**Background**

Operators of small telecom sites feed their radio equipment with −48 V DC, but the sites have only single-phase mains. They need a rack-mounted power shelf that makes the one from the other, shares it among the loads and reports faults. It runs unattended, often in a cabinet with other equipment directly above and below. We expect to sell 20,000 a year. It is a mid-priced product: buyers compare bids, but a site visit costs them more than a small saving.

**Goals**

- Feed four loads at about 53.5 V, each drawing up to 22 A continuously, all at once.
- If any one converter fails, still deliver at least 50 A.
- Let one person replace a failed converter or the monitoring unit from the front, without tools and with the loads running.
- A short on one load must leave the other three working. The technician restores that load with what is kept at the shelf.
- Read a door contact and a temperature sensor, and report over RS-485 through three RJ45 patch cords.

**Constraints**

- 19-inch rack, 1U (44.45 mm), hung from the front posts only: 450 mm between posts, fixing holes 465.1 × 31.75 mm apart.
- At most 320 mm deep behind the posts' front face and 100 mm in front of it.
- At most 9 kg.
- 230 V, 50 Hz feed behind a 32 A breaker.
- Site cables are 6 mm² copper. The mains and earth cables end in sleeved M4 ring lugs; the load cables are bare.
- Full load from −30 to 50 °C, indoors, with air passing front to back.
- IP20; safety to IEC 62368-1.

The firm and its regular suppliers cover machining, plastics moulding, extrusion, casting, press and brake work, welding, plating, painting, springs, cable making and electronics assembly.

The designer's answer:

**Dividing up 442 mm**

Four loads at 22 A make 88 A. I rate each way at 25 A and the shelf at 100 A, so that nothing runs at its limit. Losing one converter must leave 50 A, so a single large converter is out. Two 3 kW rectifiers give 56 A each at 53.5 V, 112 A together. At an expected 96% efficiency they draw 6,000 / 0.96 / 230 = 27 A, which suits the 32 A breaker, and they shed 250 W.

Three smaller rectifiers would lose less when one fails. But a module of 105 mm needs a bay pitch of 109.6 mm with its play and a 4 mm divider. Three rectifiers and a monitor then take 438 mm of a 442 mm chassis, and the mains and outputs have nowhere to go. With two rectifiers and a monitor I keep a 19 mm channel at the left for the mains and about 86 mm at the right for the outputs. The monitor doesn't need a full bay. I give it one anyway, so that all three modules share one divider, handle and lock.

**Four protected outputs in 86 mm**

Modular circuit breakers are the usual answer. One is about 18 mm wide and 85 mm long, so it has to lie down in 1U. Two fit above each other, and four take 170 mm of width. I use 40 A blade fuses instead, each behind its own load plug. Pulling the plug uncovers the fuse, and a puller and spare fuses are tied to the right front corner. At 25 A a fuse runs at 63% of its rating.

The ways sit in two double sockets, 20 mm apart within each. Each wire is clamped in a steel box clamp by an M5 set screw against a tinned brass terminal, so no plastic lies in the joint. The screws face sideways and are reached only with the plug out, when it is dead. The terminal's narrowest part is 6 × 1.2 mm: 25 / 7.2 = 3.5 A/mm². A barb on a springy tongue in the plug's roof holds the plug in its socket.

**Getting 100 A from back to front**

The rectifiers plug into a backplane at the rear, and the loads leave at the front. Cable for 100 A would be stiff, with large lugs and bends in 41 mm of height. Two tinned copper bars of 16 × 2 mm do it at 100 / 32 = 3.1 A/mm². The first rectifier sits farthest from them, so its 56 A goes through two copper links of 12 × 2 mm, at 2.3 A/mm², and not across the board. The return link also earths the positive side at a stud in the tray. The second rectifier is close enough to use the board's copper. At the front the busbars end only 2.1 mm below the earthed cover, where a dent or a bar set too high could short them, so a 0.4 mm polycarbonate film is glued under the cover there.

Mains enters at the left front, under two M4 screws and a clear cover, and runs down the left channel in two 6 mm² leads.

**Changing a module live**

Captive screws would hold a module, but they need a tool or patience, and they don't help pull the card out of its contacts. I use a steel handle with a hook that reaches behind a strike on the divider. Both faces are arcs about the handle's pivot, so a pull on the module doesn't turn the handle. A sliding lock covers the handle's tip. Push it aside 4.7 mm and a spring throws the handle out. Drawn on to 82 degrees, the handle's heel pushes against the tray and levers the module out by an estimated 3.6 mm. The socket's contacts grip the last 3.5 mm of the card. That leaves 0.1 mm, so the tolerances have to be worked out.

Going in, pointed rails on the dividers line the module up 40 mm before home. A stud in the floor stops the wrong module before its card reaches the socket.

**Air and sheet metal**

For 250 W at a 15 K rise in air at 50 °C I need 250 / (1.09 × 1,005 × 15) = 0.015 m³/s, or 7.6 l/s a rectifier. Each has a 40 mm fan that moves 14 l/s in free air, and less through the rectifier. Air enters through a honeycomb in each rectifier's bezel and leaves through a rear wall that is about 42% open.

The chassis is galvanised steel, 1 mm thick. The tray and covers weigh about 2.6 kg, so 1.5 mm sheet would add 1.3 kg and break the 9 kg limit. The ears are 2 mm. At the limit, 9 kg centred 125 mm behind the ears puts 5.5 N·m on each. Over 31.75 mm that is 173 N at the upper slot, 9.5 mm out from the ear's leg. Half the ear's height has a section modulus of 21.8 × 2² / 6 = 14.5 mm³, so the bend sees about 114 MPa. At 1 mm it would see four times that and yield. DX51D guarantees no yield strength, so the ears must change to S250GD (250 MPa).

**Making 20,000 a year**

The tray, top cover, ears and load panel come from progressive dies, with drawn collars for the M3 threads. The rear cover is blanked in one die and folded on a brake, because its wall, tabs and skirts close up like a box. The dividers are die-cast A380, which gives the rails, strike and screw bosses in one piece; they ask for draft and solid metal round the threads. Bezels are PC-ABS, and the sockets, plugs and mains block are PA6-GF30, all flame-rated mouldings with draft and even walls. Bars and links are cut from flat bar, punched and bent to an inside radius of one thickness. I buy the rectifiers, board sockets, power posts, clamps, fuses, jacks and fasteners.

Assembly starts with studs, nuts and insulating film in the tray. Then come the backplane, the dividers, the output group and the busbars. The live link goes on before the return link, which bridges it. The mains block, covers and ears follow, then the modules, fuses, plugs and the mains cover. The top cover gets its film before it goes on.

**Against the brief**

- Rack fit: met in size. The body is 43.6 mm high and 446 mm wide over the ears' legs, with slots 465.1 × 31.75 mm apart. That leaves about 0.4 mm of the 1U below the body for sag at the rear, which has to be calculated. As packed, the tied-on puller and spare fuses stand up to 6 mm above the cover's level and must be brought down in front before mounting. The mains cover overlaps the left rack screws, so it goes on after them.
- Depth: met, 279.5 mm behind the posts' front face. The plugs' rings reach 82.5 mm in front of it.
- Mass: met, 7.9 kg.
- Four loads at 22 A: covered by rating, 25 A each, but not shown for heat. Temperatures in the boards, bars and plugs at 50 °C are to be tested.
- 50 A with one converter lost: met, 56 A.
- Feed: met, 27 A.
- Site cables: met by M4 screws for the mains lugs and 10 mm² clamps for the load wires. The earth lug's M4 screw is on the left ear; paint must be masked where ear and tray join.
- Short on one load: not met. Each way has its own fuse, but the rectifiers supply only about 112 A, 2.8 times the fuse's rating, so the other loads lose their voltage until it opens. On one rectifier it's 1.4 times, which can take minutes. Each way also needs an electronic switch that cuts off a short before the bus sags and can be reset from the front; its speed and the bus capacitors have to be worked out, and it adds heat and cost at the load board.
- Live replacement: tool-free by design; forces and contact order are to be tested. While a rectifier is out, the loads must stay within the other's 56 A. Nothing sheds the excess yet; the electronic switches must.
- Restoring a load: met for a blown fuse, with the puller and spares at the shelf, once their tie's adhesive base is pulled off the cover.
- Monitoring and RS-485: three jacks and two sensor sockets are fitted; the board's circuit isn't in the model yet, and its function is to be tested.
- −30 to 50 °C at full load: to be tested.
- IP20: to be tested with the finger. The widest gap is 9.4 mm, beside the mains block, and it relies on the sleeved lugs. Through an empty bay a hand can reach in towards 230 V, so a blank is packed with every shelf: one more rectifier bezel with its handle, lock, pins and springs, but no module behind it. It fits any bay without tools. The handle's hook keeps it from coming out, and its side wall meets the front of the strike and keeps it from going in. The honeycomb's cells are 4.9 mm across, and a film stuck into the 0.5 mm recess over them stops the other rectifier's warm air from coming back. This costs a fourth bezel and latch but no new mould. The model shows the shelf with its bays full, so the blank and its film aren't in it. The finger test includes a bay with the blank in it. During a swap, the bay is still open until the new module or the blank is in. That hazard stays open: the 230 V parts there need a fixed guard.
- IEC 62368-1: to be tested.
- Cost: not costed.

There is one more weak spot: a fault in the backplane means swapping the whole shelf with the power off.

**Open points**

The model that follows doesn't have these yet, and they hold up the release:

- fast cut-off and load shedding in each output
- a guard over the 230 V parts behind the bays
- the monitor board's circuit
- ears in S250GD, with bare metal where they join the tray

design.py (build123d, millimetres) builds the pieces and their assembly, and ends with product, the parts list, where each made piece names the folder of its shop programs. Part 1 of 2:

FILE: design.py
"""1U embedded -48 V DC power system: mains terminal, monitor, two 3 kW rectifiers and four fused load plugs."""
from math import acos, asin, atan2, cos, degrees, radians, sin, sqrt, tan

from build123d import *


# Chassis. x = 0 is its middle, y = 0 its front edge.
WIDTH, DEPTH, HEIGHT, T = 442, 310, 43.6, 1
SIDE, MID = WIDTH / 2, HEIGHT / 2
SEAM_Z, SEAM_Y, SEAM_GAP = 16.2, 266, 0.3
JOGGLE, JOGGLE_ANGLE = 1.1, 30
WALL_X = SIDE - JOGGLE  # outer face of the tray's wall behind the skirts
SIDE_RIVETS, CORNER_RIVET = [(261, 35.5), (261, 23.3)], (304, 31.5)  # y, z
REAR_SCREW, BLOCK_SCREW = (277, 35.5), (8, 20)  # y, z
LIPS, LIP_H, LIP_SCREWS, LIP_SCREW_Z = [(-216, -110), (-90, 90), (110, 216)], (5, 12), (-205, 21, 205), 7
VENT_AF, VENT_PITCH, VENT_COLUMNS, VENT_ROWS, VENT_Z = 4.9, 6.5, 75, 5, 22.5
DRAFT, DIE_DRAFT = 0.5, 2

# Fasteners: shank -> (clearance hole, countersunk head, its angle), pitch, height of a drawn M3 collar, (pan head across, high)
RIVET_D = 2.4  # blind, ISO 15978
SUNK = {RIVET_D: (2.5, 5, 120), 2.5: (2.7, 4, 90), 3: (3.6, 5, 90), 4: (4.4, 7, 90)}
PITCH = {2.5: 0.45, 3: 0.5, 4: 0.7, 5: 0.8}
COLLAR = 1
PAN = {2.9: (5.5, 2.4), 3: (5.6, 2.4), 4: (8, 3.1), 5: (9.5, 3.7)}
NUT = {4: (7, 3.2), 5: (8, 4.7)}  # across flats, high
STANDOFF_D, CLINCH_D, CLINCH_H, INSERT_D, WAVE = 4.2, 5.4, 2, 4, 0.5
DOWEL, DOWEL_SEAT, DOWEL_KNURL, DOWEL_L = 3, 2.97, 3.06, 9

# Ears: rack 19, 1U
RACK_W, RACK_HOLES_X, RACK_HOLES_Z, RACK_SLOT = 482.6, 465.1, 31.75, (10, 6.8)
EAR_T, EAR_R, EAR_Y, EAR_END = 2, 1.6, 28.5, 59.5
EAR_SCREWS = [(y, MID + dz) for y in (38.5, 53.5) for dz in (-13.7, 13.7)]
EAR_NUTS = [((WALL_X if z > SEAM_Z else SIDE) - T, y, z) for y, z in EAR_SCREWS]

# Bays
MODULE_W, MODULE_H, MODULE_PLAY, DIVIDER_T = 105, 40.8, 0.3, 4
BAY_PITCH = MODULE_W + 2 * MODULE_PLAY + DIVIDER_T
DIVIDERS = [-198 + i * BAY_PITCH for i in range(4)]
BAYS = [x + BAY_PITCH / 2 for x in DIVIDERS[:3]]  # monitor, rectifier, rectifier
DIVIDER_SCREWS = (5, 125, 245)
RAIL_Y, RAIL_H, RAIL_PROUD, RAIL_PLAY = 226, 3, 1.8, 0.3  # a rail on each side lines the module up before its card meets the socket
KEY_X, KEY_Y = 35, 240  # a stud on the floor stops the wrong module, or a rectifier upside down
KEYS = [(x + side * KEY_X, KEY_Y) for x, side in zip(BAYS, (1, -1, -1))]
FACE_Y, NOSE_Y, BEZEL_END, MODULE_END, CARD_END = -4, 18, 28, 266, 275  # behind the face
MODULE_X, MODULE_TOP, MODULE_MID = MODULE_W / 2, T + MODULE_H, T + MODULE_H / 2

# Bezels. x = 0 is the middle of a bay.
BEZEL_WALL, FACE_T, BEZEL_SCREW_X, BEZEL_SCREW_Y = 1.8, 2, MODULE_X - 0.02, NOSE_Y + 4.7
NOSE_X = MODULE_X - BEZEL_WALL - 0.1
INLET, CELL_PITCH, CELL_WEB = (80, 33), 5.9, 1
LAMP_X, LAMP = -46.5, (2.8, 1.4)
RECTIFIER_LAMPS = [MODULE_MID + dz for dz in (-8, 0, 8)]
MONITOR_LAMPS = [(19.5, 4), (27.5, 11)]  # z of the window, y of the LED
JACKS, JACK = [-4.3 + i * 19.3 for i in range(3)], (15.3, 17.8, 12.6)
SENSORS, SENSOR = (-31.5, -19.5), (7.4, 11.5, 6.1)
PORT_Y = FACE_Y + 0.2
JACK_PEG_Y, JACK_PEGS = PORT_Y + 7.65, 11.43
JACK_ROOF, JACK_STEPS = 11, [(11.9, 6.8), (6.3, 8.4), (4.06, 10.2)]  # IEC 60603-7: port and latch slots, across and down from the roof
JACK_CATCH, JACK_STOP, JACK_NOSE, JACK_STOP_H = 2.4, 6.2, 8.6, 4  # the catch's depth; room behind it for the plug's body and nose

# Latch
HANDLE_X, HANDLE_T, HANDLE_R, FINGER_D, FINGER_AT = 48.9, 2.5, 30, 18, (6.3, 16.4)
THROW, SWING = 50, 82  # the spring throws the handle so far; from there on its heel levers the module out
PIVOT, STOP_R = (2, 7), 9.5  # y, z
STOP_PIN = (PIVOT[0], PIVOT[1] + STOP_R)
CHEEK, LOW_CHEEK, CHEEK_STEP = (45.9, 47.2), (43.1, 44.2), (20.7, 22)
HOOK_R, HOOK_W, LATCH_SLOT, LATCH_PLAY, PAD_PLAY = 12.5, 3, (11, 18), 0.3, 0.15
STRIKE_X, STRIKE_Y, STRIKE_TOP, STRIKE_ROOM = 47.9, (5.4, 8.1), 4, 0.5  # its tip; its front at the floor and at the top
COIL_X, COIL_R, COIL_WIRE, COIL_PITCH, COIL_TURNS, COIL_FREE = 45, 2, 0.4, 0.42, 5, 100
COIL_LEG, TANG, TANG_L, TANG_R = 10, (4.6, -2.9), 2.8, 0.8  # the tang lies under the handle's tail
ROD, ROD_RIB, ROD_L, ROD_EDGE = (6.5, 35.5), (25.3, 26.8), 22, 6.2  # y, z; x; plastic of two diameters round its centre
KNOB_X, KNOB_H, LUG_X, LOCK_TRAVEL = (43.4, 50.2), 3.6, (36.3, 45.6), 4.7
SPRING_D, SPRING_WIRE, SPRING_FREE, SPRING_FITTED = 4.2, 0.35, 13, LUG_X[0] - ROD_RIB[1]

# Boards and their sockets
CARD_T, POWER_T = 1.6, 2.4
MONITOR_Z, MONITOR_TAB, MONITOR_BEVEL = 4, 24, 1.1
MONITOR_WAYS = {"RTN": -8, "NEG": -4, "BLOWN": 0, "CANL": 4, "CANH": 8}  # x of each finger
MONITOR_OUTLINE = [(-48.3, -1.6), (42.5, -1.6), (42.5, 100), (18, 125), (18, MODULE_END), (MONITOR_TAB / 2, MODULE_END),
                   (MONITOR_TAB / 2, CARD_END), (-MONITOR_TAB / 2, CARD_END), (-MONITOR_TAB / 2, MODULE_END), (-18, MODULE_END),
                   (-18, 130), (-48.3, 100)]
MONITOR_SCREWS = [(-30, 23), (25, 23), (-42, 94), (37, 94), (-10, 175), (-10, 252)]
MONITOR_LEADS = [(14, 77), (0, 198)]  # programming header, supply module
BACKPLANE_X, BACKPLANE_Y, BACKPLANE_Z = (-172, 194), (267, 304.5), 5
BACKPLANE_TOP = BACKPLANE_Z + POWER_T
BACKPLANE_SCREWS = [(-166, 296), (-82, 289), (DIVIDERS[2], 289), (BAYS[2] - 3, 298.5), (188.5, 272.5)]
SOCKET_Y, SOCKET_H, RECTIFIER_CARD, MONITOR_PINS_Y, NOTCH_Y = (268, 292), 8, 80, 285, 280.5
RECTIFIER_CARD_Z = BACKPLANE_TOP + SOCKET_H / 2
SOCKET_ROWS = (SOCKET_Y[1] - 4.5, SOCKET_Y[1] - 1.5)
SOCKET_COLUMNS = {"PE": (-39, -36), "L": (-28, -25), "N": (-17, -14), "RTN": (8, 11, 14, 17, 20), "-48V": (26, 29, 32, 35, 38)}
SOCKET_PINS = {**{net: [(x, y) for x in columns for y in SOCKET_ROWS] for net, columns in SOCKET_COLUMNS.items()},
               "CANH": [(0, SOCKET_ROWS[0])], "CANL": [(0, SOCKET_ROWS[1])]}
PIN_HOLE, PIN_GRIP = 1.3, 0.09  # every power part is pressed into its board
POST, POST_H, POST_HOLE = 9, 9, 1.6  # M5 power terminal
POST_PINS = [(i * 3.5, j * 3.5) for i in (-1, 0, 1) for j in (-1, 0, 1) if i or j]
POST_TOP = BACKPLANE_TOP + POST_H
MAINS_POSTS = [(-101, 284.5), (-101, 297.5)]
LINER_T, COVER_LINER_Y = 0.4, (30, 62)

# Busbars and links
BUS_X, BUS_W, BUS_T, BUS_Z, BUS_Y, BUS_HOLE = (165, 186), 16, 2, 35, 298, 6.5  # -48 V, return
LINK_X, LINK_W, LINK_RISE, EARTH_STUD = (BAYS[1] + 34, BAYS[1] + 12), 12, 12, (209, BUS_Y)  # the first rectifier's -48 V and return
BUS_POSTS = [(x, BUS_Y) for x in BUS_X + LINK_X]
BUS_VOLTS, WAY_AMPS, RECTIFIER_AMPS = 53.5, 25, 56
ALARM_HEADERS, HEADER_SIZE = [(141, 33), (145, 271)], (7.4, 5.8, 10)  # x, z on the load board; x, y on the backplane

# Load outputs. A way's x = 0 is the middle of its plug.
LOAD_SOCKETS, LOAD_SOCKET_W, LOAD_SOCKET_Z, WAY_PITCH = (155, 196), 41, (5, 37.6), 20
WAYS = [x + side * WAY_PITCH / 2 for x in LOAD_SOCKETS for side in (-1, 1)]
PLUG_W, PLUG_H, PLUG_Z, PLUG_Y, PLUG_SPLIT, PLUG_ROOF = 18, 25.2, 19, (-31, 14), -8, 1.6
RING_X, RING_T, RING_Y, RING_D, RING_BORE = -3.6, 3.4, -44, 16, 11
TONGUE_Y, TONGUE_SLIT, BARB_X, BARB_H, TONGUE_PRESS = (-20, 2.5), 1, (-7.8, -4.4), 0.9, 3.2  # the plug's latch
POLES, TUNNEL_X, TUNNEL_H = (-5.7, 5.7), (0, 7.6), 9
BLADE_X, BLADE_T, BLADE_W, BLADE_END, TERMINAL_W = 5, 1.2, 8, 25.5, 10.4
CLAMP_X, CLAMP_Y, CLAMP_L, CLAMP_H, CLAMP_BORE, CLAMP_SCREW, WIRE_STOP = (-3, 6.6), -0.3, 8, 8.4, 6.2, 8, 5.4
TEST_WINDOW = (2.3, 5.7), (PLUG_SPLIT, -3.5), (POLES[1], PLUG_H / 2)  # a probe reaches the upper clamp
FUSE_X, FUSE, FUSE_PITCH = -4.4, (5.2, 12.3, 19.1), 9.3  # blade fuse, ISO 8820-3 type C
CONTACT_H, CONTACT_PINS = 17.5, [(i * 1.25, j * 1.25) for i in (-1, 1) for j in (-1, 1)]
LOAD_BOARD_X, LOAD_BOARD_Y, LOAD_BOARD_Z, LOAD_SCREWS_Z = (135.5, 215.5), 35, (3.6, 41.5), (8.3, 34)
LOAD_BACK = LOAD_BOARD_Y + POWER_T
PANEL_X, PANEL_SCREWS, PANEL_EYE = (129.5, SIDE), [(145, 20), (206, 20)], 6.4

# Mains terminal
BLOCK_X, BLOCK_FLOOR, BLOCK_FRONT, BLOCK_BACK = (-SIDE, -200.2), -9, -16.5, 13
MAINS_X, MAINS_Z, MAINS_T, TAB_X, TAB_W, TAB_END = -210.5, (MID + 12, MID - 12), 1.2, -203.7, 9.5, 24
BOSS_Y, TAB_NOTCH, TAB_BARB = -3.5, (7, 10.7), 0.65
LEAD_D, LEAD_X, LEAD_CLIPS, ALARM_CLIP = 5, -211, (100, 225), (144, 160)  # 6 mm2
HOOD_X, HOOD_Y, HOOD_WALL, HOOD_SCREW_X, HOOD_SEAT = -232, (-24.5, -7), 1.6, -208.5, -23.5

# Fuse puller and spare fuses
PULLER_L, PULLER_W, PULLER_H, PULLER_AT = 80, 8.5, 6, (224, 12)

UP, DOWN, FRONT, BACK, LEFT, RIGHT = (0, 0, 1), (0, 0, -1), (0, -1, 0), (0, 1, 0), (-1, 0, 0), (1, 0, 0)
LOW, HIGH, CUT = (Align.CENTER, Align.CENTER, Align.MIN), (Align.CENTER, Align.CENTER, Align.MAX), Mode.SUBTRACT


# Features

def about(middle, size):
    return middle - size / 2, middle + size / 2


def polar(r, angle):
    return r * cos(radians(angle)), r * sin(radians(angle))


def on(point, normal):
    return Plane(point, z_dir=normal).location


def block(x, y, z, mode=Mode.ADD):
    with Locations((sum(x) / 2, sum(y) / 2, sum(z) / 2)):
        Box(abs(x[1] - x[0]), abs(y[1] - y[0]), abs(z[1] - z[0]), mode=mode)


def drafted(x, y, z, r=0.5, mode=Mode.ADD, taper=DRAFT):
    """A rounded rectangle of x by z that narrows from y[0] to y[1]."""
    with BuildSketch(Plane.XZ.offset(-y[0])) as section:
        with Locations((sum(x) / 2, sum(z) / 2)):
            size = abs(x[1] - x[0]), abs(z[1] - z[0])
            RectangleRounded(*size, r) if r else Rectangle(*size)
    return extrude(section.sketch, abs(y[1] - y[0]), dir=(0, y[1] - y[0], 0), taper=taper, mode=mode)


def formed(plane, points, t, length, r=None):
    """Sheet bent along a centre line."""
    with BuildSketch(plane) as section:
        with BuildLine():
            FilletPolyline(*points, radius=(r or t) + t / 2)
        trace(line_width=t)
    extrude(section.sketch, length, dir=plane.z_dir)


def bore(points, normal, d, depth):
    with Locations([on(p, normal) for p in points]):
        Cylinder(d / 2, depth, align=HIGH, mode=CUT)


def countersink(points, normal, thread, depth=T):
    hole, head, angle = SUNK[thread]
    with Locations([on(p, normal) for p in points]):
        Cone(hole / 2, head / 2, (head - hole) / 2 / tan(radians(angle / 2)), align=HIGH, mode=CUT)
    bore(points, normal, hole, depth)


def collar(points, normal, thread):
    """A drawn and tapped collar that rises from a face."""
    with Locations([on(p, normal) for p in points]):
        Cylinder((thread + T) / 2, COLLAR, align=LOW)
    bore([Vector(p) + Vector(normal) * COLLAR for p in points], normal, thread, COLLAR + T)


def press_pins(points, hole):
    """Square press-fit pins (IEC 60352-5) under a part that stands on z = 0. Their corners bite into the plated holes; they end in the board."""
    side = polar(hole + PIN_GRIP, 45)[0]
    with Locations(points):
        Box(side, side, POWER_T, align=HIGH)


def short_edges(part, axis, length, where):
    return part.edges().filter_by(axis).filter_by(lambda e: abs(e.length - length) < 0.01 and where(e.center()))


# Chassis

def make_tray():
    step = SEAM_Z - 0.8
    half = [(SIDE - T / 2, T / 2), (SIDE - T / 2, step - JOGGLE / tan(radians(JOGGLE_ANGLE))),
            (WALL_X - T / 2, step), (WALL_X - T / 2, HEIGHT - 2.2)]
    lip_y = DEPTH - 1.5 * T
    with BuildPart() as tray:
        formed(Plane.XZ.offset(-DEPTH), [(-x, z) for x, z in half[::-1]] + half, T, DEPTH)
        block(about(0, WIDTH - 6), (DEPTH - 3.6, DEPTH), (0, T), CUT)
        for (x0, x1), x in zip(LIPS, LIP_SCREWS):
            formed(Plane.YZ.offset(x0), [(DEPTH - 4, T / 2), (lip_y, T / 2), (lip_y, LIP_H[0])], T, x1 - x0)
            block(about(x, 14), about(lip_y, T), LIP_H)
            collar([(x, lip_y - T / 2, LIP_SCREW_Z)], FRONT, 3)
        block(about(0, WIDTH), (CORNER_RIVET[0] - 6.5, DEPTH), (CORNER_RIVET[1] - 7, HEIGHT), CUT)  # room for the rear cover's tabs
        for s in (-1, 1):
            bore([(s * x, y, z) for x, y, z in EAR_NUTS], (-s, 0, 0), CLINCH_D, T)
            collar([(s * (WALL_X - T), *REAR_SCREW)], (-s, 0, 0), 3)
            bore([(s * WALL_X, y, z) for y, z in SIDE_RIVETS], (s, 0, 0), SUNK[RIVET_D][0], T)
        countersink([(-WALL_X, *BLOCK_SCREW)], LEFT, 3)
        countersink([(x, y, 0) for x in DIVIDERS for y in DIVIDER_SCREWS], DOWN, 2.5)
        countersink([(x, y, 0) for x, y in PANEL_SCREWS], DOWN, 3)
        bore([(x, y, T) for x, y in BACKPLANE_SCREWS + KEYS], UP, STANDOFF_D, T)
        bore([(*EARTH_STUD, T)], UP, 5, T)
        with BuildSketch():  # room for the tips of the handles' hooks
            with Locations([(x + HANDLE_X, sum(LATCH_SLOT) / 2) for x in BAYS]):
                RectangleRounded(HANDLE_T + 1.5, LATCH_SLOT[1] - LATCH_SLOT[0], 0.5)
        extrude(amount=T, mode=CUT)
    return tray.part


def skirted(y0, y1):
    x, z = SIDE - T / 2, HEIGHT - T / 2
    formed(Plane.XZ.offset(-y1), [(-x, SEAM_Z), (-x, z), (x, z), (x, SEAM_Z)], T, y1 - y0)


def make_top_cover():
    with BuildPart() as cover:
        skirted(0, SEAM_Y)
        fillet(short_edges(cover, Axis.X, T, lambda c: c.Z < SEAM_Z + 0.1), 1.5)
        countersink([(x, y, HEIGHT) for x in DIVIDERS for y in DIVIDER_SCREWS], UP, 2.5)
        for s in (-1, 1):
            bore([(s * SIDE, y, z) for y, z in EAR_SCREWS if z > SEAM_Z], (s, 0, 0), 4.8, T)
            countersink([(s * SIDE, y, z) for y, z in SIDE_RIVETS], (s, 0, 0), RIVET_D)
        with BuildSketch(Plane.YZ.offset(-SIDE)):  # notch for the mains block's screw
            with Locations((BLOCK_SCREW[0], BLOCK_SCREW[1] - 4)):
                SlotCenterToCenter(8, 7.5, rotation=90)
        extrude(amount=T, mode=CUT)
    return cover.part


def make_rear_cover():
    wall_x, wall_y, (rivet_y, rivet_z) = SIDE - 3 * T, DEPTH - T / 2, CORNER_RIVET
    column = VENT_PITCH * cos(radians(30))
    vents = [(i * column, VENT_Z + (j - VENT_ROWS / 2 + 0.25 + i % 2 / 2) * VENT_PITCH)
             for i in range(-(VENT_COLUMNS // 2), VENT_COLUMNS // 2 + 1) for j in range(VENT_ROWS)
             if j or min(abs(i * column - x) for x in LIP_SCREWS) > 8]
    with BuildPart() as cover:
        skirted(SEAM_Y + SEAM_GAP, DEPTH)
        fillet(short_edges(cover, Axis.X, T, lambda c: c.Z < SEAM_Z + 0.1), 1.5)
        block(about(0, WIDTH), (DEPTH - 2.6, DEPTH), (HEIGHT - 2.6, HEIGHT), CUT)
        formed(Plane.YZ.offset(-wall_x + T), [(DEPTH - 3, HEIGHT - T / 2), (wall_y, HEIGHT - T / 2), (wall_y, 1.5)], T, 2 * wall_x - 2 * T)
        for s in (-1, 1):
            tab_x = s * (WALL_X - T / 2)
            formed(Plane.XY.offset(rivet_z - 5.5), [(s * (wall_x - 2), wall_y), (tab_x, wall_y), (tab_x, rivet_y - 5)], T, 11)
            countersink([(s * SIDE, *CORNER_RIVET)], (s, 0, 0), RIVET_D, JOGGLE + T)
            countersink([(s * SIDE, *REAR_SCREW)], (s, 0, 0), 3)
        countersink([(x, DEPTH, LIP_SCREW_Z) for x in LIP_SCREWS], BACK, 3)
        with BuildSketch(Plane.XZ.offset(-DEPTH)):
            with Locations(vents):
                RegularPolygon(VENT_AF / 2, 6, major_radius=False)
        extrude(amount=T, mode=CUT)
    return cover.part


def make_end_divider(drilled=True):
    """Guides the modules."""
    with BuildPart() as divider:
        block(about(0, DIVIDER_T), (0, MODULE_END), (T, HEIGHT - T))
        chamfer(divider.edges().filter_by(Axis.Z).group_by(Axis.Y)[0], 0.8)
        block(about(0, DIVIDER_T + 2 * RAIL_PROUD), (MODULE_END, MODULE_END + 3), about(MID, 18))
        with BuildSketch(Plane.YZ.offset(DIVIDER_T / 2)) as pockets:
            for y0, y1 in zip(DIVIDER_SCREWS, (*DIVIDER_SCREWS[1:], MODULE_END)):
                with Locations(((y0 + y1) / 2, MID)):
                    RectangleRounded(y1 - y0 - 8, HEIGHT - 10, 4)
        mirror(extrude(amount=-1, taper=20, mode=CUT), Plane.YZ, mode=CUT)
        with BuildSketch(Plane.YZ):
            with Locations((0, MID)):
                Polygon((RAIL_Y, -0.5), (RAIL_Y + 6, -RAIL_H / 2), (MODULE_END + 1, -RAIL_H / 2), (MODULE_END + 1, RAIL_H / 2),
                        (RAIL_Y + 6, RAIL_H / 2), (RAIL_Y, 0.5), align=None)
        extrude(amount=DIVIDER_T / 2 + RAIL_PROUD, both=True, taper=DIE_DRAFT)
        roots = divider.edges().filter_by(lambda e: abs(abs(e.center().X) - (DIVIDER_T / 2 - 1)) < 0.01 and abs(e.center().Z - MID) < RAIL_H)
        fillet(roots.filter_by(lambda e: e.center().Y > RAIL_Y - 1 and abs((e % 0).Z) < 0.5), 0.5)
        if drilled:
            bore([(0, y, HEIGHT - T) for y in DIVIDER_SCREWS], UP, 2.5, 6)
            bore([(0, y, T) for y in DIVIDER_SCREWS], DOWN, 2.5, 6)
    return divider.part


def make_divider(drilled=True):
    """The same with a strike, for the handle of the module on its left. The strike's back is an arc about the handle's pivot."""
    with BuildPart() as divider:
        add(make_end_divider(drilled))
        with BuildSketch(Plane.YZ.offset(-DIVIDER_T / 2)):
            Polygon((STRIKE_Y[0], T), (NOSE_Y, T), (NOSE_Y, STRIKE_TOP), (STRIKE_Y[1], STRIKE_TOP), align=None)
            with Locations(PIVOT):
                Circle(HOOK_R - LATCH_PLAY, mode=Mode.INTERSECT)
        extrude(amount=STRIKE_X - MODULE_X - MODULE_PLAY, taper=DIE_DRAFT)
    return divider.part

def make_ear():
    """The right one; its origin is on the chassis's side, at half height."""
    reach, hole_x = (RACK_W - WIDTH) / 2, (RACK_HOLES_X - WIDTH) / 2
    with BuildPart() as ear:
        formed(Plane.XY.offset(-MID), [(EAR_T / 2, EAR_END), (EAR_T / 2, EAR_Y + EAR_T / 2), (reach, EAR_Y + EAR_T / 2)], EAR_T, HEIGHT, EAR_R)
        fillet(short_edges(ear, Axis.X, EAR_T, lambda c: c.Y > EAR_END - 0.1) + short_edges(ear, Axis.Y, EAR_T, lambda c: c.X > reach - 0.1), 3.5)
        countersink([(EAR_T, y, z - MID) for y, z in EAR_SCREWS], RIGHT, 4, EAR_T)
        with BuildSketch(Plane.XZ.offset(-EAR_Y)):
            with Locations([(hole_x, z) for z in about(0, RACK_HOLES_Z)]):
                SlotOverall(*RACK_SLOT)
        extrude(amount=-EAR_T, mode=CUT)
        bore([(hole_x, EAR_Y, 0)], FRONT, CLINCH_D, EAR_T)  # for the earth nut
    return ear.part


# Modules

def bezel_blank():
    with BuildPart() as blank:
        drafted(about(0, MODULE_W), (BEZEL_END, FACE_Y), (T, MODULE_TOP), 1.2)
        for x in about(0, 2 * CHEEK[0]):  # pads under the cover keep the hook down on its strike
            drafted(about(x, 2), (BEZEL_END, 2), (MODULE_TOP - 1, HEIGHT - T - PAD_PLAY), 0)
    return blank.part

def bezel_shell(bottom_end):
    """What both bezels share: the shell, the seats of the latch, and the screw holes."""
    inner, back = MODULE_X - BEZEL_WALL, FACE_Y + FACE_T
    floor, roof = T + BEZEL_WALL, MODULE_TOP - BEZEL_WALL
    add(bezel_blank())
    drafted((-inner, CHEEK[0]), (BEZEL_END, back), (CHEEK_STEP[1], roof), 0, CUT)
    drafted((-inner, LOW_CHEEK[0]), (BEZEL_END, back), (floor, roof), 0, CUT)
    drafted((CHEEK[1], inner), (BEZEL_END, back), (0, roof), 0, CUT)
    drafted((LOW_CHEEK[1], inner), (BEZEL_END, back), (0, CHEEK_STEP[0]), 0, CUT)
    drafted((-inner, LOW_CHEEK[0]), (BEZEL_END, bottom_end), (0, roof), 0, CUT)
    drafted((-inner, inner), (BEZEL_END, NOSE_Y - 0.2), (0, roof), 0, CUT)
    drafted(ROD_RIB, (back, ROD[0] + ROD_EDGE), (ROD[1] - ROD_EDGE, roof + 0.5), 0)
    with BuildSketch(Plane.YZ.offset(MODULE_X)) as way:  # passes the strike
        foot, head, high = STRIKE_Y[0] - 1.5 * STRIKE_ROOM, STRIKE_Y[1] - STRIKE_ROOM / 2, STRIKE_TOP + STRIKE_ROOM
        Polygon((foot, T), (BEZEL_END, T), (BEZEL_END, high + 0.2), (head, high), align=None)
    extrude(way.sketch, STRIKE_X - MODULE_X, mode=CUT)
    top = ROD[1] + KNOB_H / 2 + 0.2
    block(about(HANDLE_X, HANDLE_T + 0.5), (FACE_Y, back), (0, top), CUT)
    block((KNOB_X[0] - LOCK_TRAVEL, HANDLE_X), (FACE_Y, back), about(ROD[1], KNOB_H + 0.4), CUT)
    block((CHEEK[0] - 1, HANDLE_X), (back, 0.1), about(ROD[1], KNOB_H + 0.4), CUT)
    block((42.8, 46.8), (FACE_Y - 0.5, FACE_Y), (2.2, 11.8))  # pad over the pivot
    for z in ((3, 6.8), (7.8, 11)):
        block((43.6, 46), (FACE_Y - 0.5, FACE_Y + 0.5), z, CUT)
    bore([(MODULE_X, *PIVOT), (MODULE_X, *STOP_PIN)], RIGHT, DOWEL_SEAT, DOWEL_L + 1)
    bore([(MODULE_X, *ROD)], RIGHT, DOWEL_SEAT, MODULE_X - ROD_RIB[0] + 0.5)
    for s in (-1, 1):
        countersink([(s * BEZEL_SCREW_X, BEZEL_SCREW_Y, MODULE_MID)], (s, 0, 0), 3, 2)


def windows(middles, size):
    with BuildSketch(Plane.XZ.offset(-FACE_Y)) as openings:
        with Locations(middles):
            Rectangle(*size)
    extrude(openings.sketch, -FACE_T, mode=CUT)


def make_rectifier_bezel():
    face = Plane((0, FACE_Y, MODULE_MID), x_dir=RIGHT, z_dir=FRONT)
    column = CELL_PITCH * cos(radians(30))
    with BuildSketch(face) as cells:
        with Locations([((i + 0.5) * column, (j + i % 2 / 2 - 0.25) * CELL_PITCH) for i in range(-8, 8) for j in range(-3, 4)]):
            RegularPolygon((CELL_PITCH - CELL_WEB) / 2, 6, major_radius=False)
        SlotOverall(*INLET, mode=Mode.INTERSECT)
    with BuildPart() as bezel:
        bezel_shell(NOSE_Y - 0.2)
        with BuildSketch(face):
            SlotOverall(*INLET)
        extrude(amount=-0.5, mode=CUT)
        extrude([cell for cell in cells.sketch.faces() if cell.area > 4], FACE_T, dir=BACK, mode=CUT)
        windows([(LAMP_X, z) for z in RECTIFIER_LAMPS], LAMP)
    return bezel.part


def make_monitor_bezel():
    with BuildPart() as bezel:
        bezel_shell(1)
        windows([(LAMP_X, z) for z, _ in MONITOR_LAMPS], LAMP)
        for ports, (w, _, h) in ((JACKS, JACK), (SENSORS, SENSOR)):
            windows([(x, MONITOR_Z + CARD_T + h / 2) for x in ports], (w + 0.6, h + 0.6))
    return bezel.part


def make_rectifier_guide():
    """Three light pipes on a bar. The bar is bonded behind the face."""
    back, x = FACE_Y + FACE_T, about(0, LAMP[0] - 0.2)
    with BuildPart() as guide:
        block(x, (back, back + 1.6), about(MODULE_MID, 21))
        for z in RECTIFIER_LAMPS:
            block(x, (FACE_Y, back), about(z, LAMP[1] - 0.2))
            block(x, (back, NOSE_Y - 0.3), about(z, 2.4))
    return guide.part


def make_monitor_guide():
    """Two light pipes, each with a 45 degree mirror above its LED."""
    back, x, foot, half = FACE_Y + FACE_T, about(0, LAMP[0] - 0.2), MONITOR_Z + CARD_T + 1.6, 1.2
    with BuildPart() as guide:
        block(x, (back, back + 1.6), (MONITOR_LAMPS[0][0] - 2.5, MONITOR_LAMPS[1][0] + 2.5))
        for z, y in MONITOR_LAMPS:
            block(x, (FACE_Y, back), about(z, LAMP[1] - 0.2))
            with BuildSketch(Plane.YZ):
                Polygon((back, z - half), (y - half - 1, z - half), (y - half, z - half - 1), (y - half, foot), (y + half, foot),
                        (y + half, z - half), (y - half, z + half), (back, z + half), align=None)
            extrude(amount=x[1], both=True)
    return guide.part


def make_handle():
    """Its origin is the pivot. The hook on its tail wraps the divider's strike in an arc about the pivot, so that no pull on the module turns it.
    The heel pushes off the tray's front edge, a finger pulls in the bow, and the flanks of the notch meet the stop pin."""
    def on_arc(r, z):
        return sqrt(r ** 2 - z ** 2), z

    nose, reach, tail = PIVOT[0] - FACE_Y, PIVOT[1] - 0.05, TANG[1] + COIL_WIRE / 2
    ledge, catch, rear = ROD[1] - KNOB_H / 2 - 0.9 - PIVOT[1], 0.05 - PIVOT[0], FINGER_AT[0] + 1
    heel = [Vector(-PIVOT[0], z).rotate(Axis.Z, -THROW) for z in (-reach * cos(asin(PIVOT[0] / reach)), T + 0.8 - PIVOT[1])]
    clear = degrees(asin((DOWEL / 2 + 0.03) / STOP_R))
    opened, shut = 90 - SWING - clear, 90 + clear
    notch = [polar(HOOK_R + HOOK_W, opened), polar(STOP_R - 3, opened), polar(STOP_R - 3, shut), polar(STOP_R + 3, shut)]
    throat, lead, tip = on_arc(HOOK_R, tail), on_arc(HOOK_R, T - PIVOT[1]), on_arc(HOOK_R + HOOK_W, -reach)
    with BuildPart() as handle:
        with BuildSketch(Plane.YZ) as outline:
            with BuildLine():
                Polyline(*notch, (rear, FINGER_AT[1]), (rear, HANDLE_R), (catch, HANDLE_R), (catch, ledge), (-nose, ledge), (-nose, 21.5),
                         (-nose - 3.2, 22.3), (-nose - 3.2, 19), (-nose, 8), (-nose, 3), (-reach, 0), *heel, (0, -4.6), (4, tail), throat)
                RadiusArc(throat, lead, HOOK_R)
                Polyline(lead, (lead[0] + 0.3, -reach), tip)
                RadiusArc(tip, notch[0], -HOOK_R - HOOK_W)
            make_face()
            Circle(HANDLE_R, mode=Mode.INTERSECT)
            with Locations(FINGER_AT):
                Circle(FINGER_D / 2, mode=CUT)
            fillet(outline.vertices().filter_by(lambda v: v.Y > 18 or v.X > HOOK_R), 1)
            fillet(outline.vertices().filter_by(lambda v: v.Y < tail + 0.01 and reach - 0.01 < Vector(v).length < HOOK_R + 1), 0.3)
            Circle(DOWEL / 2 + 0.1, mode=CUT)
        extrude(amount=HANDLE_T / 2, both=True)
    return handle.part


def coil_path():
    """The handle's spring, about the pivot along z: a leg before the stop pin, the coil, a second leg and its tang."""
    first = asin((COIL_R + (DOWEL + COIL_WIRE) / 2) / STOP_R)
    last = atan2(TANG[1], TANG[0]) + acos(COIL_R / Vector(TANG).length)
    height = COIL_PITCH * (COIL_TURNS - degrees(last - first) / 360)
    with BuildLine() as path:
        coil = Helix(COIL_PITCH, height, COIL_R, lefthand=True, mode=Mode.PRIVATE).rotate(Axis.Z, degrees(first))
        add(coil)
        Line(coil @ 0 - (coil % 0) * COIL_LEG, coil @ 0)
        corner = coil @ 1 + (coil % 1) * Vector(TANG).length * sin(acos(COIL_R / Vector(TANG).length))
        FilletPolyline(coil @ 1, corner, corner + Vector(0, 0, TANG_L), radius=TANG_R)
    return path.wire()


def make_handle_spring():
    path = coil_path()
    with BuildPart() as spring:
        with BuildSketch(Plane(path @ 0, z_dir=path % 0)):
            Circle(COIL_WIRE / 2)
        sweep(path=path)
    return spring.part


def make_lock_slider():
    """Rides on the rod. Its nose lies before the handle's tip; the bevel lets the handle snap past."""
    front, back, plate = FACE_Y - 1, -0.1, FACE_Y + FACE_T + 0.2
    with BuildPart() as slider:
        with BuildSketch():
            Polygon((KNOB_X[0], front), (KNOB_X[1] - 3.6, front), (KNOB_X[1], back - 0.8), (KNOB_X[1], back), (LUG_X[1], back), (LUG_X[1], ROD[0]),
                    (KNOB_X[0] - 3, ROD[0]), (KNOB_X[0] - 3, plate), (KNOB_X[0], plate), align=None)
        extrude(amount=KNOB_H / 2, both=True)
        block(LUG_X, about(ROD[0], 5.6), about(0, 5.6))
        bore([(LUG_X[1], ROD[0], 0)], RIGHT, DOWEL + 0.25, LUG_X[1] - LUG_X[0])
    return slider.part


def make_lock_spring():
    with BuildPart() as spring:
        Cylinder(SPRING_D / 2, SPRING_FITTED, align=LOW)
        Hole(SPRING_D / 2 - SPRING_WIRE)
    return spring.part


def rail_slots():
    for x in about(0, MODULE_W):
        block(about(x, 2 * (RAIL_PROUD + 0.2)), (RAIL_Y - 2, MODULE_END), about(MID, RAIL_H + 2 * RAIL_PLAY), CUT)


def make_monitor_tray():
    """Its right corner is folded at 45 degrees to pass the strike."""
    def section(x, top):
        return [(-x, top), (-x, z), (fold, z), (x, z + x - fold), (x, top)]

    z, fold = 1.5 * T, STRIKE_X - STRIKE_TOP - STRIKE_ROOM / 2
    with BuildPart() as tray:
        formed(Plane.XZ.offset(-MODULE_END), section(MODULE_X - T / 2, MODULE_TOP), T, MODULE_END - BEZEL_END - 0.5)
        formed(Plane.XZ.offset(1 - BEZEL_END), section(NOSE_X - T / 2, MODULE_MID + 5), T, BEZEL_END - NOSE_Y - 1)
        block((2.6 - NOSE_X, fold - 1.2), (BEZEL_END - 1, BEZEL_END + 0.5), (T, 2 * T))
        chamfer(short_edges(tray, Axis.X, T, lambda c: c.Z > MODULE_TOP - 0.1 and c.Y > MODULE_END - 0.1), 3)
        rail_slots()
        for s in (-1, 1):
            collar([(s * (NOSE_X - T), BEZEL_SCREW_Y, MODULE_MID)], (-s, 0, 0), 3)
        bore([(x, y, 2 * T) for x, y in MONITOR_SCREWS], UP, STANDOFF_D, T)
        with BuildSketch(Plane.XY.offset(T)):
            with Locations((KEY_X, MODULE_END)):
                RectangleRounded(STANDOFF_D + 3, 2 * (MODULE_END - KEY_Y + 4), 2)
            with Locations(MONITOR_LEADS):  # room under the soldered leads
                RectangleRounded(16, 16, 2)
        extrude(amount=T, mode=CUT)
    return tray.part


def make_monitor_board():
    with BuildPart() as board:
        with BuildSketch() as outline:
            Polygon(*MONITOR_OUTLINE, align=None)
            fillet(outline.vertices(), 1)
            with Locations(MONITOR_SCREWS + [(x, JACK_PEG_Y) for jack in JACKS for x in about(jack, JACK_PEGS)]):
                Circle(1.6, mode=CUT)
        extrude(amount=CARD_T)
    return board.part


# Backplane and busbars

def make_backplane():
    (x0, x1), (y0, y1) = BACKPLANE_X, BACKPLANE_Y
    with BuildPart() as board:
        with BuildSketch() as outline:
            Polygon((x0, y0), (x1, y0), (x1, y1), (x0, y1), align=None)
            with Locations((BAYS[0], y0)):  # the monitor's socket hangs in this notch
                Rectangle(MONITOR_TAB + 9, 2 * (NOTCH_Y - y0), mode=CUT)
            fillet(outline.vertices(), 1)
            with Locations(BACKPLANE_SCREWS):
                Circle(1.6, mode=CUT)
            with Locations(MAINS_POSTS + BUS_POSTS), Locations(POST_PINS):
                Circle(POST_HOLE / 2, mode=CUT)
            with Locations([(x, 0) for x in BAYS[1:]]), Locations(sum(SOCKET_PINS.values(), [])):
                Circle(PIN_HOLE / 2, mode=CUT)
        extrude(amount=POWER_T)
    return board.part


def make_liner():
    x0, x1 = BAYS[0] + 20, BACKPLANE_X[1] + 2
    with BuildPart() as liner:
        with BuildSketch():
            with Locations(((x0 + x1) / 2, sum(BACKPLANE_Y) / 2 - 0.5)):
                RectangleRounded(x1 - x0, BACKPLANE_Y[1] - BACKPLANE_Y[0] - 1, 2)
            with Locations(BACKPLANE_SCREWS[1:]):
                Circle(STANDOFF_D / 2 + 0.2, mode=CUT)
        extrude(amount=LINER_T)
    return liner.part


def make_cover_liner():
    """Keeps a dented cover off the busbars' ends and the load board."""
    with BuildPart() as liner:
        block(LOAD_BOARD_X, COVER_LINER_Y, (HEIGHT - T - LINER_T, HEIGHT - T))
    return liner.part


def busbar_line():
    y, z = LOAD_BACK + POST_H + BUS_T / 2, POST_TOP + BUS_T / 2
    return [(y, BUS_Z + 5.5), (y, z), (BUS_Y + 7, z)]


def make_busbar():
    with BuildPart() as bar:
        formed(Plane.YZ.offset(-BUS_W / 2), busbar_line(), BUS_T, BUS_W)
        bore([(0, LOAD_BACK + POST_H, BUS_Z)], FRONT, BUS_HOLE, BUS_T)
        bore([(0, BUS_Y, POST_TOP)], DOWN, BUS_HOLE, BUS_T)
    return bar.part


def link_lines():
    """Centre lines of the two links. Each runs from a post of the first rectifier onto a busbar's end."""
    low, end, high, foot = POST_TOP + BUS_T / 2, POST_TOP + 1.5 * BUS_T, POST_TOP + BUS_T / 2 + LINK_RISE, T + BUS_T / 2
    up, down, drop = LINK_X[1] + 8.5, BUS_X[1] - 8.5, BUS_X[1] + 12
    return ([(LINK_X[0] - 7, low), (BUS_X[0] - 30, low), (BUS_X[0] - 20, end), (BUS_X[0] + 7, end)],
            [(LINK_X[1] - 7, low), (up, low), (up, high), (down, high), (down, end), (drop, end), (drop, foot), (EARTH_STUD[0] + 7, foot)])


def link(line, holes):
    with BuildPart() as bar:
        formed(Plane.XZ.offset(-LINK_W / 2), line, BUS_T, LINK_W)
        bore([(x, 0, POST_TOP + 2 * BUS_T) for x in holes], UP, BUS_HOLE, POST_TOP + 2 * BUS_T)
    return bar.part


def make_live_link():
    return link(link_lines()[0], (LINK_X[0], BUS_X[0]))


def make_return_link():
    """It bridges the live link; its foot earths the return at a stud in the tray."""
    return link(link_lines()[1], (LINK_X[1], BUS_X[1], EARTH_STUD[0]))


# Load outputs

def make_load_panel():
    """The lip behind the load board takes the plugs' push."""
    front, back, floor, roof = FACE_Y + T / 2, LOAD_BACK + T / 2, 1.5 * T, HEIGHT - 1.5 * T - 0.3
    eyes = [(x, LOAD_BACK, LOAD_SCREWS_Z[0]) for x in LOAD_SOCKETS]
    with BuildPart() as panel:
        formed(Plane.YZ.offset(PANEL_X[0]), [(8, roof), (front, roof), (front, floor), (back, floor), (back, LOAD_SCREWS_Z[0])], T, PANEL_X[1] - PANEL_X[0])
        with Locations([on(eye, BACK) for eye in eyes]):
            Cylinder(PANEL_EYE / 2, T, align=LOW)
        block((PANEL_X[0], DIVIDERS[3] + DIVIDER_T / 2 + 0.5), (-0.3, DEPTH), (0, HEIGHT), CUT)
        block((LOAD_BOARD_X[1] + 0.8, SIDE), (-0.3, DEPTH), (0, HEIGHT), CUT)
        with BuildSketch(Plane.XZ.offset(-FACE_Y)):
            with Locations((sum(LOAD_SOCKETS) / 2, sum(LOAD_SOCKET_Z) / 2)):
                RectangleRounded(2 * LOAD_SOCKET_W + 0.4, LOAD_SOCKET_Z[1] - LOAD_SOCKET_Z[0] + 0.4, 1.5)
        extrude(amount=-T, mode=CUT)
        bore(eyes, FRONT, 3.3, T)
        collar([(x, y, 2 * T) for x, y in PANEL_SCREWS], UP, 3)
    return panel.part


def socket_blank():
    with BuildPart() as blank:
        drafted(about(0, LOAD_SOCKET_W - 0.1), (FACE_Y - 0.5, LOAD_BOARD_Y), LOAD_SOCKET_Z, 1.5)
    return blank.part


def socket_hollow():
    """Cores out the band above the plugs."""
    with BuildPart() as hollow:
        with BuildSketch(Plane.XY.offset(LOAD_SOCKET_Z[1])):
            with Locations((0, (FACE_Y + 1.2 + PLUG_Y[1]) / 2)):
                RectangleRounded(LOAD_SOCKET_W - 3.4, PLUG_Y[1] - FACE_Y - 1.2, 1)
        extrude(amount=-4.3, taper=2)
        for x in about(sum(BARB_X) / 2, WAY_PITCH):  # windows for the plugs' barbs
            block(about(x, BARB_X[1] - BARB_X[0] + 0.8), (-0.3, TONGUE_Y[1] + 0.7), (PLUG_Z + PLUG_H / 2, LOAD_SOCKET_Z[1] - 4))
    return hollow.part


def make_load_socket():
    """Two ways. Behind its face it is."""
    floor, (z0, z1), inner = PLUG_Y[1] + 1.6, LOAD_SOCKET_Z, LOAD_SOCKET_W - 3.1
    with BuildPart() as socket:
        add(socket_blank())
        drafted(about(0, inner), (LOAD_BOARD_Y, floor), (z0 + 1.5, z1 - 1.5), 0.8, CUT)
        for x in about(0, WAY_PITCH):
            drafted(about(x, PLUG_W + 0.4), (FACE_Y - 0.5, PLUG_Y[1]), about(PLUG_Z, PLUG_H + 0.4), 1.2, CUT)
            for dz in POLES:
                block(about(x + BLADE_X, BLADE_T + 1), (PLUG_Y[1], floor), about(PLUG_Z + dz, BLADE_W + 0.8), CUT)
            block(about(x + FUSE_X, FUSE[0] + 0.6), (PLUG_Y[1], floor), about(PLUG_Z, FUSE[2] + 0.6), CUT)
            drafted(about(x + BLADE_X, 6), (floor, floor + 8), about(PLUG_Z, 1.4), 0)  # parts the two poles
        for d, start, end, mode in ((6, floor, LOAD_BOARD_Y, Mode.ADD), (2.45, LOAD_BOARD_Y, floor + 2, CUT)):  # screw bosses
            with BuildSketch(Plane.XZ.offset(-start)):
                with Locations([(0, z) for z in LOAD_SCREWS_Z]):
                    Circle(d / 2)
            extrude(amount=start - end, taper=DRAFT, mode=mode)
        add(socket_hollow(), mode=CUT)
    return socket.part

def make_load_board():
    """It lies flat here; its y is the product's z."""
    (x0, x1), (z0, z1) = LOAD_BOARD_X, LOAD_BOARD_Z
    with BuildPart() as board:
        with BuildSketch():
            with Locations(((x0 + x1) / 2, (z0 + z1) / 2)):
                RectangleRounded(x1 - x0, z1 - z0, 1)
            with Locations([(x, z) for x in LOAD_SOCKETS for z in LOAD_SCREWS_Z]):
                Circle(1.6, mode=CUT)
            with Locations([(x, PLUG_Z) for x in WAYS]):
                with Locations([(BLADE_X, z) for z in POLES] + [(FUSE_X, z) for z in about(0, FUSE_PITCH)]), Locations(CONTACT_PINS):
                    Circle(PIN_HOLE / 2, mode=CUT)
            with Locations([(x, BUS_Z) for x in BUS_X]), Locations(POST_PINS):
                Circle(POST_HOLE / 2, mode=CUT)
        extrude(amount=POWER_T)
    return board.part


def clamp_pocket(z):
    """The room of a wire clamp, open to the plug's left side."""
    with BuildPart() as pocket:
        with BuildSketch(Plane.YZ.offset(-PLUG_W / 2)):
            with Locations((CLAMP_Y, z)):
                Rectangle(CLAMP_L + 0.4, CLAMP_H + 0.4)
        extrude(amount=PLUG_W / 2 + CLAMP_X[1] + 0.05, taper=DRAFT)
    return pocket.part

def make_load_plug():
    """Each tunnel funnels its wire into a clamp. Left of the slit the roof is a tongue: a thumb on its pad frees the barb."""
    (front, back), (root, tip), mouth = PLUG_Y, TONGUE_Y, CLAMP_Y - CLAMP_L / 2
    x, z, web, slit = about(0, PLUG_W), about(0, PLUG_H), 8.5, about(RING_X, TONGUE_SLIT)
    wire_x, roof = (TUNNEL_X[0] + 0.5, BLADE_X - BLADE_T / 2), z[1] - PLUG_ROOF
    with BuildPart() as ring:
        with BuildSketch(Plane.YZ):
            with Locations((RING_Y, 0)):
                Circle(RING_D / 2)
            Polygon((RING_Y, -RING_D / 2), (front - 3, -web), (front + 1, -11.8), (front + 1, 11.8), (front - 3, web), (RING_Y, RING_D / 2), align=None)
        extrude(amount=PLUG_W, both=True)
        drafted(about(RING_X, RING_T), (front + 1, RING_Y - RING_D), z, 0, Mode.INTERSECT)
    with BuildPart() as plug:
        drafted(x, (PLUG_SPLIT, front), z, 1.2)
        drafted(x, (PLUG_SPLIT, back), z, 1.2)
        add(ring.part)
        drafted((x[0] + 1.4, TUNNEL_X[0] - 1.4), (back, front + 1.8), about(0, 2 * roof), 0.8, CUT)  # covers the fuse
        for dz in POLES:  # behind the tunnel's mouth
            drafted(TUNNEL_X, (front, PLUG_SPLIT), about(dz, TUNNEL_H), 0.4, CUT)
            for y, (x0, x1), h in ((PLUG_SPLIT, (TUNNEL_X[0] + 0.3, TUNNEL_X[1] - 0.3), TUNNEL_H - 0.6), (mouth, wire_x, CLAMP_BORE)):
                with BuildSketch(Plane.XZ.offset(-y)), Locations(((x0 + x1) / 2, dz)):
                    Rectangle(x1 - x0, h)
            loft(ruled=True, mode=CUT)
            add(clamp_pocket(dz), mode=CUT)
            drafted(TUNNEL_X, (back, WIRE_STOP), about(dz, TUNNEL_H), 0.4, CUT)
            drafted(about(BLADE_X, BLADE_T + 0.2), (back, WIRE_STOP), about(dz, TERMINAL_W - 0.08), 0, CUT)
            block(about(BLADE_X, BLADE_T + 0.1), (CLAMP_Y, WIRE_STOP), about(dz, CLAMP_BORE), CUT)
        bore([(x[0], RING_Y, 0)], LEFT, RING_BORE, PLUG_W)
        block(*TEST_WINDOW, CUT)
        block(slit, (root, tip), (roof - 0.5, z[1]), CUT)
        block((x[0], slit[1]), (tip, tip + TONGUE_SLIT), (roof - 1.5, z[1]), CUT)
        block((x[0], BARB_X[0] + 1.3), (root, tip), (roof - 1.5, roof - 0.3), CUT)
        with BuildSketch(Plane.YZ.offset(BARB_X[0])):  # barb and thumb pad
            Polygon((0, z[1] - 0.2), (tip, z[1] - 0.2), (0.5, z[1] + BARB_H), (0, z[1] + BARB_H), align=None)
            Polygon((FACE_Y - 11, z[1] - 0.2), (FACE_Y - 2, z[1] - 0.2), (FACE_Y - 3, z[1] + 0.7), (FACE_Y - 8, z[1] + 0.7), align=None)
        extrude(amount=BARB_X[1] - BARB_X[0])
    return plug.part


def make_plug_terminal():
    """It is pressed into the plug's drafted grooves up to its shoulder. Its tongue passes through the clamp, which grips it with the wire."""
    def edge(y):
        return y, TERMINAL_W / 2 - (PLUG_Y[1] - y) * tan(radians(DRAFT))

    tongue, start = CLAMP_BORE / 2 - 0.1, CLAMP_Y - CLAMP_L / 2
    with BuildPart() as terminal:
        with BuildSketch(Plane.YZ):
            Polygon((start, 0), (BLADE_END, 0), (BLADE_END, BLADE_W / 2 - 1), (BLADE_END - 1.5, BLADE_W / 2), (PLUG_Y[1] - 1, BLADE_W / 2),
                    edge(PLUG_Y[1] - 2), edge(WIRE_STOP + 0.7), (WIRE_STOP, TERMINAL_W / 2 - 0.7), (WIRE_STOP, tongue), (start + 0.7, tongue),
                    (start, tongue - 0.7), align=None)
            mirror(about=Plane.XZ)
        extrude(amount=BLADE_T / 2, both=True)
    return terminal.part


# Mains terminal

def make_mains_block():
    (x0, x1), z, wall = BLOCK_X, about(MID, HEIGHT - 0.4), 1.7
    shank, shank_z, floor = (T - WALL_X + 0.05, x1), about(MID, HEIGHT - 2.6), BLOCK_FLOOR + 2.5
    with BuildPart() as body:
        drafted(BLOCK_X, (0, BLOCK_FRONT), z, 1.2)
        drafted(shank, (0, BLOCK_BACK), shank_z, 1)
        for bay in ((z[0] + wall, MID - 5.5), about(MID, 7.6), (MID + 5.5, z[1] - wall)):
            drafted((x0 - 1, x1 - wall), (BLOCK_FRONT, BLOCK_FLOOR), bay, 0.5, CUT)
        drafted(about(HOOD_SCREW_X, 7.6), (BLOCK_FLOOR, BLOCK_FRONT), about(MID, 8.6), 1.5)
        drafted((shank[0] + wall, x1 - wall), (BLOCK_BACK, floor), (shank_z[0] + wall, shank_z[1] - wall), 0.8, CUT)
        drafted((shank[0] + 1, shank[0] + 4.3), (floor, BLOCK_BACK), about(BLOCK_SCREW[1], 11))
        drafted((x0 + 1.6, x0 + 4.8), (BLOCK_FLOOR, -2), about(MID - 0.5, 5.6), 0.6, CUT)
        for zc, inward in zip(MAINS_Z, (-1, 1)):  # each terminal traps its nut, and an arm snaps into its tab
            drafted((TAB_X - 2.2, x1 - 1), (floor, BOSS_Y), about(zc, TAB_W + 3.2))
            drafted((MAINS_X - 5, TAB_X - 1), (floor, BOSS_Y), about(zc, 11.2), 1)
            block(about(TAB_X, MAINS_T + 0.2), (BLOCK_FLOOR, BOSS_Y), about(zc, TAB_W + 0.3), CUT)
            block((TAB_X - 1.9, TAB_X), (BLOCK_FLOOR, BLOCK_FLOOR + 1.3), about(zc, TAB_W + 0.3), CUT)
            arm, barb, end = zc + inward * (TAB_W / 2 + 0.15), zc + inward * (TAB_W / 2 - TAB_BARB), TAB_NOTCH[1] - 0.15
            drafted((TAB_X - 2, TAB_X + 0.8), (BOSS_Y, end), (arm, arm + inward * 1.1), 0)
            with BuildSketch(Plane.YZ.offset(TAB_X)):
                Polygon((BOSS_Y, arm), (TAB_NOTCH[0], arm - inward * 0.1), (end - 0.8, barb), (end, barb), (end, arm + inward * 0.2),
                        (BOSS_Y, arm + inward * 0.2), align=None)
            extrude(amount=MAINS_T / 2, both=True)
            with BuildSketch(Plane.XZ.offset(-BLOCK_FLOOR)):
                with Locations((MAINS_X, zc)):
                    RegularPolygon(NUT[4][0] / 2 + 0.1, 6, major_radius=False, rotation=30)
            extrude(amount=-NUT[4][1], mode=CUT)
        bore([(MAINS_X, BLOCK_FLOOR, zc) for zc in MAINS_Z], FRONT, 4.6, BOSS_Y - BLOCK_FLOOR)
        bore([(HOOD_SCREW_X, BLOCK_FRONT, MID)], FRONT, INSERT_D, 8)
        bore([(-WALL_X, *BLOCK_SCREW)], LEFT, INSERT_D, 6)
    return body.part


def make_mains_terminal():
    """A pad that the screw clamps under a ring lug, and a 9.5 x 1.2 tab behind (IEC 61210)."""
    y = BLOCK_FLOOR - MAINS_T / 2
    with BuildPart() as terminal:
        formed(Plane.XY.offset(-TAB_W / 2), [(MAINS_X - 7, y), (TAB_X, y), (TAB_X, TAB_END)], MAINS_T, TAB_W)
        chamfer(short_edges(terminal, Axis.X, MAINS_T, lambda c: c.Y > TAB_END - 0.1), 1.2)
        fillet(short_edges(terminal, Axis.Y, MAINS_T, lambda c: c.X < MAINS_X - 6.9), 1.5)
        bore([(MAINS_X, BLOCK_FLOOR, 0)], BACK, 4.4, MAINS_T)
        for z in about(0, TAB_W):  # notches for the block's barb
            block(about(TAB_X, MAINS_T), TAB_NOTCH, about(z, 2 * TAB_BARB + 0.3), CUT)
    return terminal.part


def hood_blank():
    with BuildPart() as blank:
        drafted((HOOD_X, BLOCK_X[1]), HOOD_Y[::-1], about(MID, HEIGHT - 0.4), 3)
        fillet(blank.faces().sort_by(Axis.Y)[0].edges(), 1.5)
    return blank.part


def make_mains_cover():
    front, back = HOOD_Y
    with BuildPart() as cover:
        add(hood_blank())
        drafted((HOOD_X + HOOD_WALL, BLOCK_X[1] - HOOD_WALL), (back, front + HOOD_WALL), about(MID, HEIGHT - 0.4 - 2 * HOOD_WALL), 1.4, CUT)
        drafted((BLOCK_X[0] - 0.4, -190), (back, BLOCK_FRONT), (-5, 50), 0, CUT)
        for z in MAINS_Z:  # cable notches, and thin knock-outs before them
            drafted((HOOD_X - 2, HOOD_X + 2.5), (back, -16), about(z, 9), 0, CUT, 3)
            drafted((HOOD_X + 1.1, HOOD_X + 2.5), (-16, -21), about(z, 8), 0, CUT)
        with BuildSketch(Plane.XZ.offset(-front - HOOD_WALL)):
            with Locations((HOOD_SCREW_X, MID)):
                Circle(3.6)
        extrude(amount=front + HOOD_WALL - BLOCK_FRONT, taper=2)
        bore([(HOOD_SCREW_X, front, MID)], FRONT, 6.2, HOOD_SEAT - front)
        bore([(HOOD_SCREW_X, front, MID)], FRONT, 3.4, BLOCK_FRONT - front)
    return cover.part


# Bought parts

def make_cassette():
    """The sealed rectifier: its case, with a nose for the bezel and a grid at the rear."""
    nose_z = about(MODULE_MID, MODULE_H - 2 * BEZEL_WALL - 0.4)
    with BuildPart() as case:
        block(about(0, MODULE_W), (BEZEL_END, MODULE_END), (T, MODULE_TOP))
        chamfer(case.edges().filter_by(Axis.X).group_by(Axis.Y)[-1], 1)
        block(about(0, 2 * NOSE_X), (NOSE_Y, BEZEL_END), nose_z)
        block(about(0, 40), (BEZEL_END + 1, BEZEL_END + 29), about(MODULE_MID, 40), CUT)
        block(about(0, 64), (BEZEL_END + 29, MODULE_END - 14), about(MODULE_MID, 36), CUT)  # the air's way through it
        block(about(0, MODULE_W - 6), (MODULE_END - 14, MODULE_END - 2), (T + 6, MODULE_TOP - 1), CUT)
        block(about(0, 84), (NOSE_Y, BEZEL_END), (nose_z[0] + 1, nose_z[1] - 1), CUT)
        bore([(0, BEZEL_END, MODULE_MID)], FRONT, 38, 1)
        with BuildSketch(Plane.XZ.offset(-MODULE_END)):
            with Locations((0, 27.5)):
                with GridLocations(8.3, 8.3, 12, 3):
                    Rectangle(7.3, 7.3)
        extrude(amount=2, mode=CUT)
        block(about(0, RECTIFIER_CARD), (MODULE_END - 2, MODULE_END), about(RECTIFIER_CARD_Z, CARD_T), CUT)
        block(about(-KEY_X, STANDOFF_D + 3), (KEY_Y - 4, MODULE_END), (T, T + 5), CUT)  # passes its bay's key
        block((STRIKE_X - STRIKE_ROOM, MODULE_X), (NOSE_Y, MODULE_END), (T, STRIKE_TOP + STRIKE_ROOM), CUT)  # passes the strike
        rail_slots()
        for s in (-1, 1):
            bore([(s * NOSE_X, BEZEL_SCREW_Y, MODULE_MID)], (s, 0, 0), 3, 6)
    return case.part
